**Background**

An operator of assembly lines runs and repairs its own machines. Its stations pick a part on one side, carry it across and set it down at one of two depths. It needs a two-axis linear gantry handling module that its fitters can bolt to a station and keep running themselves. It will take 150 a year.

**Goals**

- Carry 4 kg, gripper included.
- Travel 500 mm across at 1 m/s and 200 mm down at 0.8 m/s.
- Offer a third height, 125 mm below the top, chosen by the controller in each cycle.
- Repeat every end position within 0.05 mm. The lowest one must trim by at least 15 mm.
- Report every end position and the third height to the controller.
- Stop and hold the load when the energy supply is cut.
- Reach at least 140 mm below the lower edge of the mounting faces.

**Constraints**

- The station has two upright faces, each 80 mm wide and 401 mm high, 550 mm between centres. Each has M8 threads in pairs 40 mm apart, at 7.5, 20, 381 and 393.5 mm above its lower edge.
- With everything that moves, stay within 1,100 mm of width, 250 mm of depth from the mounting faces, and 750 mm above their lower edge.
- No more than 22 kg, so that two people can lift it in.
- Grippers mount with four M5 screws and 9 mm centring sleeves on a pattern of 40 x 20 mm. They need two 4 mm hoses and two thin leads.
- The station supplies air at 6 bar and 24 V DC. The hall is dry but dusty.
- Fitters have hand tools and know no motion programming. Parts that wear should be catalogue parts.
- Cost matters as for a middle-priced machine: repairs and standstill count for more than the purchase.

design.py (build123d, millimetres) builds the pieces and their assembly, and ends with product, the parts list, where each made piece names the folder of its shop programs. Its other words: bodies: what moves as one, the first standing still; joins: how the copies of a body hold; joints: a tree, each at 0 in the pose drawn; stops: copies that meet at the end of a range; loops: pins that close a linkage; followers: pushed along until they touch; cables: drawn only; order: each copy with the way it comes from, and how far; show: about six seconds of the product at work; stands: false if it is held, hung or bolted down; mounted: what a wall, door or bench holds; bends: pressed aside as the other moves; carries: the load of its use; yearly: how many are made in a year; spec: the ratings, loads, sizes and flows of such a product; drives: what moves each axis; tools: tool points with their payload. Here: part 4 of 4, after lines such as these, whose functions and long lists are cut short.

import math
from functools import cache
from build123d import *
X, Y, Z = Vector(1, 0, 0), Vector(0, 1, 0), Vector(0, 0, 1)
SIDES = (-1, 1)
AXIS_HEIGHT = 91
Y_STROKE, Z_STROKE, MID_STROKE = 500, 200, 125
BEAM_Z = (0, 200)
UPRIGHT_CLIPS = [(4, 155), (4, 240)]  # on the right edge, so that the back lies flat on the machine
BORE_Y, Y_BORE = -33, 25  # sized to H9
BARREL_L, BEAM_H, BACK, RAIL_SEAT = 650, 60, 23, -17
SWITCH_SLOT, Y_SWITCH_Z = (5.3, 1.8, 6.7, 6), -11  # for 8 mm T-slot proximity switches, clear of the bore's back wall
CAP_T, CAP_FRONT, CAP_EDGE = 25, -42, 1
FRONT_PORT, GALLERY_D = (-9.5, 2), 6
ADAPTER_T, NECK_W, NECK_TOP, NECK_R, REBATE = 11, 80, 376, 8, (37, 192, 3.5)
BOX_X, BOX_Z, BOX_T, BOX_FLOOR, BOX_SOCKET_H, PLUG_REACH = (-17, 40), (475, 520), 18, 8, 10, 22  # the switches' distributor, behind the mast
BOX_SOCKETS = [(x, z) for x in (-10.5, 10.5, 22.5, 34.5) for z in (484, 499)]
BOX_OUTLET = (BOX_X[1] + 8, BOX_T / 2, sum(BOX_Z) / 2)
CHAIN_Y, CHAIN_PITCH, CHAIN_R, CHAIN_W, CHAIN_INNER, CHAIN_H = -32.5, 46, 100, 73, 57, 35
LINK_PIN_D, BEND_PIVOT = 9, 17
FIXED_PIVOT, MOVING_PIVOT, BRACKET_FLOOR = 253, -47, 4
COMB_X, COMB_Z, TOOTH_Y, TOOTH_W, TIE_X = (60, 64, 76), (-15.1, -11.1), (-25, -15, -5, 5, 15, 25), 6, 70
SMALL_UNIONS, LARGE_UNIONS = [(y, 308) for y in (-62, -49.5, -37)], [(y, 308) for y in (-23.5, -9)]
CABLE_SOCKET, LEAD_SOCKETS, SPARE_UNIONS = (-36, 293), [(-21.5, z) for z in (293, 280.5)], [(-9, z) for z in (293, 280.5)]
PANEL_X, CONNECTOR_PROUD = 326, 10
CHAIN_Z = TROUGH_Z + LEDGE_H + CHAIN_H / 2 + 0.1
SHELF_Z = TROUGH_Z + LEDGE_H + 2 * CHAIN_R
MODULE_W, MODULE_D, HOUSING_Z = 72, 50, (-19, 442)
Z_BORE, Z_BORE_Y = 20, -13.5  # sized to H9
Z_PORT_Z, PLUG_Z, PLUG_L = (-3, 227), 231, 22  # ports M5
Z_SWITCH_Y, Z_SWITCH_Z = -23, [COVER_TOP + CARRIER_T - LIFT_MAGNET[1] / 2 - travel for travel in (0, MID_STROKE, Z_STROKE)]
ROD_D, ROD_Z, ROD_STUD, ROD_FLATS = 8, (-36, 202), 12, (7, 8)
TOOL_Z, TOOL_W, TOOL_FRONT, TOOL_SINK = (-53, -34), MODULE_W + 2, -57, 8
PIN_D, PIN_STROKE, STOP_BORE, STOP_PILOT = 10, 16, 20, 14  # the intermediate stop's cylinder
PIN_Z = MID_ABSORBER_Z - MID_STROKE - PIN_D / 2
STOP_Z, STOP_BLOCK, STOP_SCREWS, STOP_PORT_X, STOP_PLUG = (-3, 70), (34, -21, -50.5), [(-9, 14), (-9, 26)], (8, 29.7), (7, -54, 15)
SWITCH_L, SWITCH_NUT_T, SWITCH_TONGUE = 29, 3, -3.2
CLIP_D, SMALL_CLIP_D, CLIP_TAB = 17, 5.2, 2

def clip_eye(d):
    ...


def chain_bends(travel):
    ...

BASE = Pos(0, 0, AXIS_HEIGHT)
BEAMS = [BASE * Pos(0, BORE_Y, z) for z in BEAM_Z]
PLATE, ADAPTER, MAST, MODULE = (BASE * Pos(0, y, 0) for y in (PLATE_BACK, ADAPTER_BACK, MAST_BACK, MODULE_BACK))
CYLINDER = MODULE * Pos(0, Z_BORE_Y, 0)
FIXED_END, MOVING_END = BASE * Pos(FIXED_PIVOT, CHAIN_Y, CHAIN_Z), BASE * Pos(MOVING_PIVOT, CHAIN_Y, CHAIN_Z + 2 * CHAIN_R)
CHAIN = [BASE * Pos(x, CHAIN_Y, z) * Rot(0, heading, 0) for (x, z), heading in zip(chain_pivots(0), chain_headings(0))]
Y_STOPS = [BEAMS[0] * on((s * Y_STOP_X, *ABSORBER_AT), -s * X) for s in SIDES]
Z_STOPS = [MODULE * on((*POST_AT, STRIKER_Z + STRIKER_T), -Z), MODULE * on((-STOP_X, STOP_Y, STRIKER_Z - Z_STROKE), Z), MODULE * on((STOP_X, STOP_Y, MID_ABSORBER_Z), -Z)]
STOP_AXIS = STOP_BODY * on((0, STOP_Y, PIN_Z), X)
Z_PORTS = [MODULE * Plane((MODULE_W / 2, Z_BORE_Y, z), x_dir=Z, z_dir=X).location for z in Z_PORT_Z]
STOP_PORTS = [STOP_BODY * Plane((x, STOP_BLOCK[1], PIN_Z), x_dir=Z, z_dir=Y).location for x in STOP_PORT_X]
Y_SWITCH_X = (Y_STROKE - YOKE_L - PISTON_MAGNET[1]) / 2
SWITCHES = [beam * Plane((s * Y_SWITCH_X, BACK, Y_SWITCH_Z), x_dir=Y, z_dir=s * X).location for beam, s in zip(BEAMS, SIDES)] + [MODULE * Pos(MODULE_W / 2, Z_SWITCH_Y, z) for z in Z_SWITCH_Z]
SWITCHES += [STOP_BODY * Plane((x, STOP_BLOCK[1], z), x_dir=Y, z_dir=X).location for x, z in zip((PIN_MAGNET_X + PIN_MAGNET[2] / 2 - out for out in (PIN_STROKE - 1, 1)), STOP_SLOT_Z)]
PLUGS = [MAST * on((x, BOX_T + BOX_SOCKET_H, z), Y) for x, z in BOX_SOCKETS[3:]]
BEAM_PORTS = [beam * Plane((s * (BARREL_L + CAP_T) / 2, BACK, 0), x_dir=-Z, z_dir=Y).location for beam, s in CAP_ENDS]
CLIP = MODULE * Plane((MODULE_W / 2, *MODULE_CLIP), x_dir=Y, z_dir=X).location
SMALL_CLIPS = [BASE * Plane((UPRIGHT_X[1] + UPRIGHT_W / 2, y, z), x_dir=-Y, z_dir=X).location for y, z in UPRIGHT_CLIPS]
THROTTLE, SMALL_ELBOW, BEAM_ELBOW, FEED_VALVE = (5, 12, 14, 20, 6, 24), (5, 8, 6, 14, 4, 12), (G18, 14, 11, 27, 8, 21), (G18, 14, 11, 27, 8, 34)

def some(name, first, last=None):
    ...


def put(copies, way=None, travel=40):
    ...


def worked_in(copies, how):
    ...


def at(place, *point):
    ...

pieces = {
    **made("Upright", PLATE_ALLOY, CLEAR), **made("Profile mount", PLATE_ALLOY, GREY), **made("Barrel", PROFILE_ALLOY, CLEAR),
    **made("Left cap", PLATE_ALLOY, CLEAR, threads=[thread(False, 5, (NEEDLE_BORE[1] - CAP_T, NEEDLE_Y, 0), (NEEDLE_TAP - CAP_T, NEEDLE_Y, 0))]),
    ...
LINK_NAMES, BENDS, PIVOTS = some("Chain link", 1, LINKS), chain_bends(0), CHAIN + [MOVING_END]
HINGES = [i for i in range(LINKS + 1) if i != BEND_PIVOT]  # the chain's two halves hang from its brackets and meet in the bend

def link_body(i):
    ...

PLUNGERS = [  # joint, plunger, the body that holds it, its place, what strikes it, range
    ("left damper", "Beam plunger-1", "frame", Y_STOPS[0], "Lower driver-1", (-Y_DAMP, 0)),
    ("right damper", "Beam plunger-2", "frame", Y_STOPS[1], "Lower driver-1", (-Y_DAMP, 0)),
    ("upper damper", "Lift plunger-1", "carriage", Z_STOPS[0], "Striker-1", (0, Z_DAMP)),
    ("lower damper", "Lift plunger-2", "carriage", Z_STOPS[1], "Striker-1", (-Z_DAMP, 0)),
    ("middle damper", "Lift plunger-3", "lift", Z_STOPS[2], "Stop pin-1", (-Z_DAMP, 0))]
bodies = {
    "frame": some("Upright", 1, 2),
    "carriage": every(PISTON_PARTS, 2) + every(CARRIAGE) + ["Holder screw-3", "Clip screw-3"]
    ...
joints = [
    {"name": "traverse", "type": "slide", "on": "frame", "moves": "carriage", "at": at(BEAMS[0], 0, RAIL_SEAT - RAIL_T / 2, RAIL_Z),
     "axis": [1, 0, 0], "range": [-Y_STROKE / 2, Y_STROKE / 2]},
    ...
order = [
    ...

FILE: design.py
    put(some("Trough angle", 1, 2), -Y), put(some("Angle screw", 1, 4), -Y), put("Trough-1", Y, 100), put(some("Trough screw", 1, 4), Z), put("Chain spacer-1", Z),
    put("Fixed bracket-1", Z), put("@panel", X, 60), put(some("Fixed bracket screw", 1, 4), Z), put("Moving bracket-1", Z), put(some("Moving bracket screw", 1, 4), Z),
    *[worked_in(link, "opened") for link in LINK_NAMES],
    worked_in(some("Large tie", 1, 6) + some("Small tie", 1, 6), "tied"), put(some("Lead clip", 1, 2) + ["Hose clip-1"], X), put(some("Clip screw", 1, 3), X)]

# Air and current. The directional and dump valves, the controller and the guard belong to the machine; its stop button dumps the air.
# The dump valve must be one that the 24 V holds open, so that a loss of current dumps the air too.
#   6 bar, traverse: a 5/3 valve with two exhaust throttles feeds a piloted check valve on each lower cap from below; an 8 mm hose leads on from each lower cap to the upper one.
#   A 4 mm pilot hose from the dump valve's outlet holds each of these two open while the air is on. Their hand vents, pressed together, empty the barrels for service.
#   6 bar, lift: a 5/2 valve, through the connector panel and two 6 mm hoses in the chain, to a throttle with a piloted check valve on each of its two ports.
#   6 bar, pilot: from the dump valve's outlet, through the panel and a 4 mm hose in the chain, holds both check valves open while the air is on.
#   When the air is dumped or that hose fails, both shut at the cylinder: the lift stops where it is and keeps its load, and its hoses can be pulled.
#   6 bar, middle stop: a 5/2 valve, through the panel and two 4 mm hoses in the chain.
#   24 V, 0.5 A, fused in the cabinet: seven three-wire switches, each on its own input. 1 and 2 report the traverse's ends, by 2.5 mm leads to the panel's M8 plugs.
#   3 to 5 report the lift's top, middle and bottom, 6 and 7 the middle stop out and in: by 2.5 mm leads to the distributor, and its 6 mm cable through the chain to the M12 plug.
# The controller runs the traverse and the middle stop only while switch 3 reports the lift up, and lowers only while switch 6 or 7 reports the pin.
# The conduits, the cover's duct, three sockets of the distributor and two threads of the panel stay free for the lines of the user's gripper.
def spot(body, place, point, way):
    return [body, at(place, *point), list((Rot(*place.orientation) * Pos(*way)).position)]


def line(d, *spots):
    return {"d": d, "finish": HOSE, "through": list(spots)}


def through_chain(d, lane, connector):
    """From the connector panel through the chain, tied at both its ends"""
    (start, low), y, tied = connector, CHAIN_Y + lane, COMB_Z[1] + d / 2
    loop_x, loop_r = PANEL_X + CONNECTOR_PROUD + 4, (CHAIN_Z + tied - low) / 2
    half_turn = [(math.sin(math.radians(angle)), math.cos(math.radians(angle))) for angle in range(0, 181, 45)]
    return [spot("frame", BASE, (PANEL_X + CONNECTOR_PROUD, start, low), X),
            *[spot("frame", BASE, (loop_x + loop_r * sin, start + (y - start) * (1 - cos) / 2, low + loop_r * (1 - cos)), (cos, sin * (y - start) / (2 * loop_r), sin)) for sin, cos in half_turn],
            spot("frame", FIXED_END, (TIE_X, lane, tied), -X), *[spot(link_body(i), place, (-CHAIN_PITCH / 2, lane, d / 2 - 3), -X) for i, place in enumerate(CHAIN)],
            spot("carriage", MOVING_END, (TIE_X, lane, tied), X), spot("carriage", MOVING_END, (NECK_W / 2 - MOVING_PIVOT, lane, tied), X)]


def down_the_module(y, in_clip, points):
    """From y behind the mast round its edge, through the clip and down the module's right side"""
    eye_x, eye_z = (a + b for a, b in zip(clip_eye(CLIP_D), in_clip))
    return [spot("carriage", BASE, (58 + 1.5 * in_clip[1], (y + at(CLIP, eye_x, 0, 0)[1]) / 2, 450), (0, -0.7, -0.7)),
            *[spot("carriage", CLIP, (eye_x, along, eye_z), -Y) for along in (6, -6)], *[spot("carriage", MODULE, point, -Z) for point in points]]


def module_hose(d, lane, connector, in_clip, points):
    return line(d, *through_chain(d, lane, connector), spot("carriage", BASE, (64, CHAIN_Y + lane, SHELF_Z - 15), -Z), *down_the_module(CHAIN_Y + lane, in_clip, points))


def switch_lead(plug, in_clip, points, *last):
    """From its plug on the distributor to a switch on the module"""
    x, y, z = at(plug, 0, 0, PLUG_REACH)
    out = 10 + (z - AXIS_HEIGHT - BOX_SOCKETS[0][1]) / 2
    return {**line(2.5, spot("carriage", plug, (0, 0, PLUG_REACH), Z), ["carriage", [x + 4, y + out, z - out], [0.4, 0, -1]],
                   ["carriage", [x + 12, y + out - 9, AXIS_HEIGHT + 458], [0.7, -0.7, -0.2]], *down_the_module(y, in_clip, points), *last), "finish": LEAD_GREY}


def lift_lead(plug, in_clip, y, z):
    return switch_lead(plug, in_clip, [(SIDE_X + 2.5, y, 352), (SIDE_X + 2.5, y, z + 65), (SIDE_X + 2.5, Z_SWITCH_Y, z + 42),
                                       (SIDE_X - 3, Z_SWITCH_Y, z + 20), (SIDE_X - 3, Z_SWITCH_Y, z + SWITCH_L / 2)])


def pin_lead(plug, in_clip, y, switch):
    x, slot, z = at(MODULE.inverse() * switch, -3, 0, SWITCH_L / 2)
    turn = max(x, SIDE_X + STOP_BLOCK[0]) + 2
    return switch_lead(plug, in_clip, [(SIDE_X + 6, y, 340), (SIDE_X + 6, y, 170), (turn + 9, slot, 85), (turn + 9, slot, z + 9)],
                       *[spot("carriage", MODULE, (end, slot, z), -X) for end in (turn, x)])

def beam_cable(s, z, socket):
    """From a beam's switch along its slot, and up the right upright's edge to the connector panel"""
    slot, (eye_x, eye_z), z, mouth = BORE_Y + BACK - 3, clip_eye(SMALL_CLIP_D), z + Y_SWITCH_Z, PANEL_X + CONNECTOR_PROUD
    x, y, _ = at(SMALL_CLIPS[0], eye_x + 1.3 * s, 0, eye_z)
    way = [((s * Y_SWITCH_X + SWITCH_L / 2, slot, z), X), ((303, slot, z), X), ((x, slot + 10, z + 4), (0.4, 1, 0.6)), ((x, y, z + 30), Z),
           ((x, y, UPRIGHT_CLIPS[1][1] + 6), Z), ((mouth + 16, socket[0] + 14, socket[1]), -Y), ((mouth + 2, *socket), -X), ((mouth, *socket), -X)]
    return {**line(2.5, *[spot("frame", BASE, *point) for point in way]), "finish": LEAD_GREY}


HOSE, LEAD_GREY, SIDE_X = "#9a9aa2 plastic", "#6c6c72 rubber", MODULE_W / 2
THROTTLE_X, PILOT_X, PIN_HOSE_Y = SIDE_X + THROTTLE[2], SIDE_X + THROTTLE[-1] + SMALL_ELBOW[2], STOP_BLOCK[1] + SMALL_ELBOW[2]
PIN_HOSES = zip(TOOTH_Y[2:4], SMALL_UNIONS[1:], ((-2.1, -1), (6.2, -0.4)), ((SIDE_X + 22, -24), (SIDE_X + 7, -3)), STOP_PORT_X[::-1])
cables = [
    *[line(8, spot("frame", lower, (-BEAM_ELBOW[3], 0, BEAM_ELBOW[2]), -X), spot("frame", upper, (BEAM_ELBOW[3], 0, BEAM_ELBOW[2]), -X)) for lower, upper in zip(BEAM_PORTS[:2], BEAM_PORTS[2:])],
    module_hose(6, TOOTH_Y[5], LARGE_UNIONS[1], (3.1, 4.3), [(THROTTLE_X, Z_BORE_Y, Z_PORT_Z[1] + THROTTLE[3])]),
    module_hose(6, TOOTH_Y[4], LARGE_UNIONS[0], (-3.1, 4.3), [(THROTTLE_X, -26, 290), (THROTTLE_X, -26, 150), *[(THROTTLE_X + 4, Z_BORE_Y, z) for z in (85, 45)],
                                                              (THROTTLE_X, Z_BORE_Y, Z_PORT_Z[0] + THROTTLE[3])]),
    module_hose(4, TOOTH_Y[1], SMALL_UNIONS[0], (2.1, -1), [(THROTTLE_X + 8, -20, 330), (PILOT_X, Z_BORE_Y, Z_PORT_Z[1] + SMALL_ELBOW[3])]),
    line(4, *[spot("carriage", MODULE, (PILOT_X, y, z), -Z) for y, z in ((Z_BORE_Y, Z_PORT_Z[1] - SMALL_ELBOW[3]), (-5, 160), (-5, 42), (Z_BORE_Y, Z_PORT_Z[0] + SMALL_ELBOW[3]))]),
    *[module_hose(4, lane, union, in_clip, [(*run, 290), (*run, 170), (SIDE_X + port, PIN_HOSE_Y, 95), (SIDE_X + port, PIN_HOSE_Y, PIN_Z + SMALL_ELBOW[3])])
      for lane, union, in_clip, run, port in PIN_HOSES],
    {**line(6, *through_chain(6, TOOTH_Y[0], CABLE_SOCKET), spot("carriage", MAST, (BOX_OUTLET[0] + 24, 14, BOX_OUTLET[2] + 23), -Z), spot("carriage", MAST, BOX_OUTLET, -X)), "finish": LEAD_GREY},
    *[lift_lead(*lead) for lead in zip(PLUGS, ((0, -5.5), (-2.8, -5.2), (-5.6, -4.2)), [Z_SWITCH_Y - 4 * i for i in range(3)], Z_SWITCH_Z)],
    *[pin_lead(*lead) for lead in zip(PLUGS[3:], ((2.8, -5.2), (-5.9, -1)), (-31, -34), SWITCHES[5:])],
    *[beam_cable(*lead) for lead in zip(SIDES, BEAM_Z, LEAD_SOCKETS)]]


def traverse(start, end, seconds):
    count = round(abs(end - start) / 12.5)
    places = [start + (end - start) * (i + 1) / count for i in range(count)]
    return [{"move": {"traverse": x, **{f"chain {i + 1}": round(bend - BENDS[i], 3) for i, bend in enumerate(chain_bends(x)) if i in HINGES}},
            "seconds": seconds / count, "steady": True} for x in places]


show = [*traverse(0, -Y_STROKE / 2, 0.8), {"move": {"lower": Z_STROKE}, "seconds": 0.7}, {"move": {"lower": 0}, "seconds": 0.7},
        *traverse(-Y_STROKE / 2, Y_STROKE / 2, 1.6), {"move": {"middle stop": PIN_STROKE}, "seconds": 0.2}, {"move": {"lower": MID_STROKE}, "seconds": 0.5},
        {"move": {"lower": 0}, "seconds": 0.5}, {"move": {"middle stop": 0}, "seconds": 0.2}, *traverse(Y_STROKE / 2, 0, 0.8)]

BAR = 6
BAND_GUIDES = [("Sealing band", "Piston end"), ("Sealing band", "Wear ring"), ("Sealing band", "Piston seal"), ("Cover band", "Band wiper"),
               ("Sealing band", "Band separator"), ("Cover band", "Band separator")]
Y_BLOW, Z_BLOW = 1400, 600  # on an absorber: 13 kg from 1 m/s and both pistons' thrust are 13.6 J; 5.7 kg from 0.8 m/s, thrust and weight are 4.3 J


def thrust(bore, rod=0):
    return round(BAR / 10 * math.pi / 4 * (bore ** 2 - rod ** 2))


product = {
    "name": "Two-axis pneumatic linear gantry, twin beam",
    "yearly": 150,
    "pieces": pieces,
    "bodies": bodies,
    "joins": [
        *[[f"Mount dowel-{n}", f"Profile mount-{(n + 1) // 2}", "press"] for n in range(1, 9)],
        *[[f"Beam dowel-{n}", f"Profile mount-{(n + 1) // 2}", "press"] for n in range(1, 9)], *[[f"Bar dowel-{n}", "Slide bar-1", "press"] for n in (1, 2)],
        *[[f"Plate dowel-{n}", "Carriage plate-1" if n < 3 else "Mast-1", "press"] for n in range(1, 5)],
        *[[f"Piston pin-{n}", f"Piston yoke-{(n + 1) // 2}", "press"] for n in range(1, 5)],
        *[[f"{size} tie-{n + 1}", "Fixed bracket-1" if n < 3 else "Moving bracket-1", "tie"] for size in ("Large", "Small") for n in range(6)],
        ["Riser tie-1", "Right conduit-1", "tie"], ["Lift magnet-1", "Magnet carrier-1", "glue"], ["Pin magnet-1", "Stop pin-1", "glue"],
        *[[f"{band}-{n}", f"Barrel-{n}", "snap"] for band in ("Sealing band", "Cover band") for n in (1, 2)],
        ["Large clip-1", "Large holder-1", "snap"], ["Large clip-2", "Large holder-2", "snap"], ["Small clip-1", "Small holder-1", "snap"],
        ["Left conduit-1", "Y-branch-1", "snap"], ["Small stub-1", "Y-branch-1", "snap"], ["Right conduit-1", "Conduit elbow-1", "snap"],
        ["Right conduit-1", "Conduit reducer-1", "snap"], ["Large stub-2", "Conduit reducer-1", "snap"]],
    "joints": joints,
    "stops": [
        {"joint": "traverse", "at": -Y_STROKE / 2, "between": ["Lower driver-1", "Beam absorber-1"]},
        {"joint": "traverse", "at": Y_STROKE / 2, "between": ["Lower driver-1", "Beam absorber-2"]},
        {"joint": "lower", "at": 0, "between": ["Striker-1", "Lift absorber-1"]}, {"joint": "lower", "at": Z_STROKE, "between": ["Striker-1", "Lift absorber-2"]},
        {"joint": "middle stop", "at": 0, "between": ["Stop pin-1", "Stop body-1"]}, {"joint": "middle stop", "at": PIN_STROKE, "between": ["Stop pin-1", "Stop gland-1"]}],
    "loops": [{"between": [link_body(BEND_PIVOT - 1), link_body(BEND_PIVOT)], "at": at(PIVOTS[BEND_PIVOT], 0, 0, 0), "axis": [0, 1, 0]}],
    "followers": [{"joint": name, "between": [copy, other], "toward": 1} for name, copy, _, _, other, _ in PLUNGERS],
    "bends": [[f"{band}-{(n + 1) // 2}", f"{other}-{n}"] for band, other in BAND_GUIDES for n in range(1, 5)]
    + [[f"{band}-{n}", f"Piston yoke-{n}"] for n in (1, 2) for band in ("Sealing band", "Cover band")],
    "drives": [  # at 6 bar; the traverse is rated for one of its two pistons
        {"joint": "traverse", "by": ["Barrel-1", "Piston end-1"], "rated": thrust(Y_BORE), "peak": 2 * thrust(Y_BORE), "speed": 1000},
        {"joint": "lower", "by": ["Module housing-1", "Lift piston-1"], "rated": thrust(Z_BORE, ROD_D), "peak": thrust(Z_BORE), "speed": 800},
        {"joint": "middle stop", "by": ["Stop body-1", "Stop pin-1"], "rated": thrust(STOP_BORE, PIN_D), "peak": thrust(STOP_BORE), "speed": 200}],
    "tools": [{"on": "Tool plate-1", "at": at(MODULE, 0, -MODULE_D / 2, TOOL_Z[0]), "payload_kg": 4}],
    "carries": [{"on": ["Tool plate-1"], "newtons": 40}],
    "cables": cables,
    "order": order,
    "show": show,
    "stands": False,
    "mounted": some("Upright", 1, 2),
    "spec": {
        "grams": 17100,
        "volts": 24,
        "mates": [["Right cap-1", "G1/8"], ["Tool plate-1", "M5"]],
        "flows": [
            {"of": "air", "bar": BAR, "in": at(BEAMS[0], BARREL_L / 2 + CAP_T + 4, *FRONT_PORT), "out": at(BEAMS[0], BARREL_L / 2 - 20, 0, 0), "bore": 4},
            {"of": "air", "bar": BAR, "in": at(Z_PORTS[0], 0, 0, 5), "out": at(CYLINDER, 7, 0, 100), "bore": 2},
            {"of": "air", "bar": BAR, "in": at(Z_PORTS[1], 0, 0, 5), "out": at(CYLINDER, 0, 0, Z_PORT_Z[1]), "bore": 2},
            {"of": "air", "bar": BAR, "in": at(STOP_PORTS[0], 0, 0, 3), "out": at(STOP_AXIS, 7.5, 0, 15), "bore": 1.5}],
        "loads": [*[{"in": copy, "bar": BAR} for copy in ("Barrel-1", "Module housing-1", "Stop body-1")],
                  {"on": "Beam absorber-2", "newtons": Y_BLOW, "way": [1, 0, 0], "at": at(Y_STOPS[1], 0, 0, 0)},
                  {"on": "Lift absorber-2", "newtons": Z_BLOW, "way": [0, 0, -1], "at": at(Z_STOPS[1], 0, 0, 0)},
                  {"on": "Lift absorber-3", "newtons": Z_BLOW, "way": [0, 0, 1], "at": at(Z_STOPS[2], 0, 0, 0)}]},
}
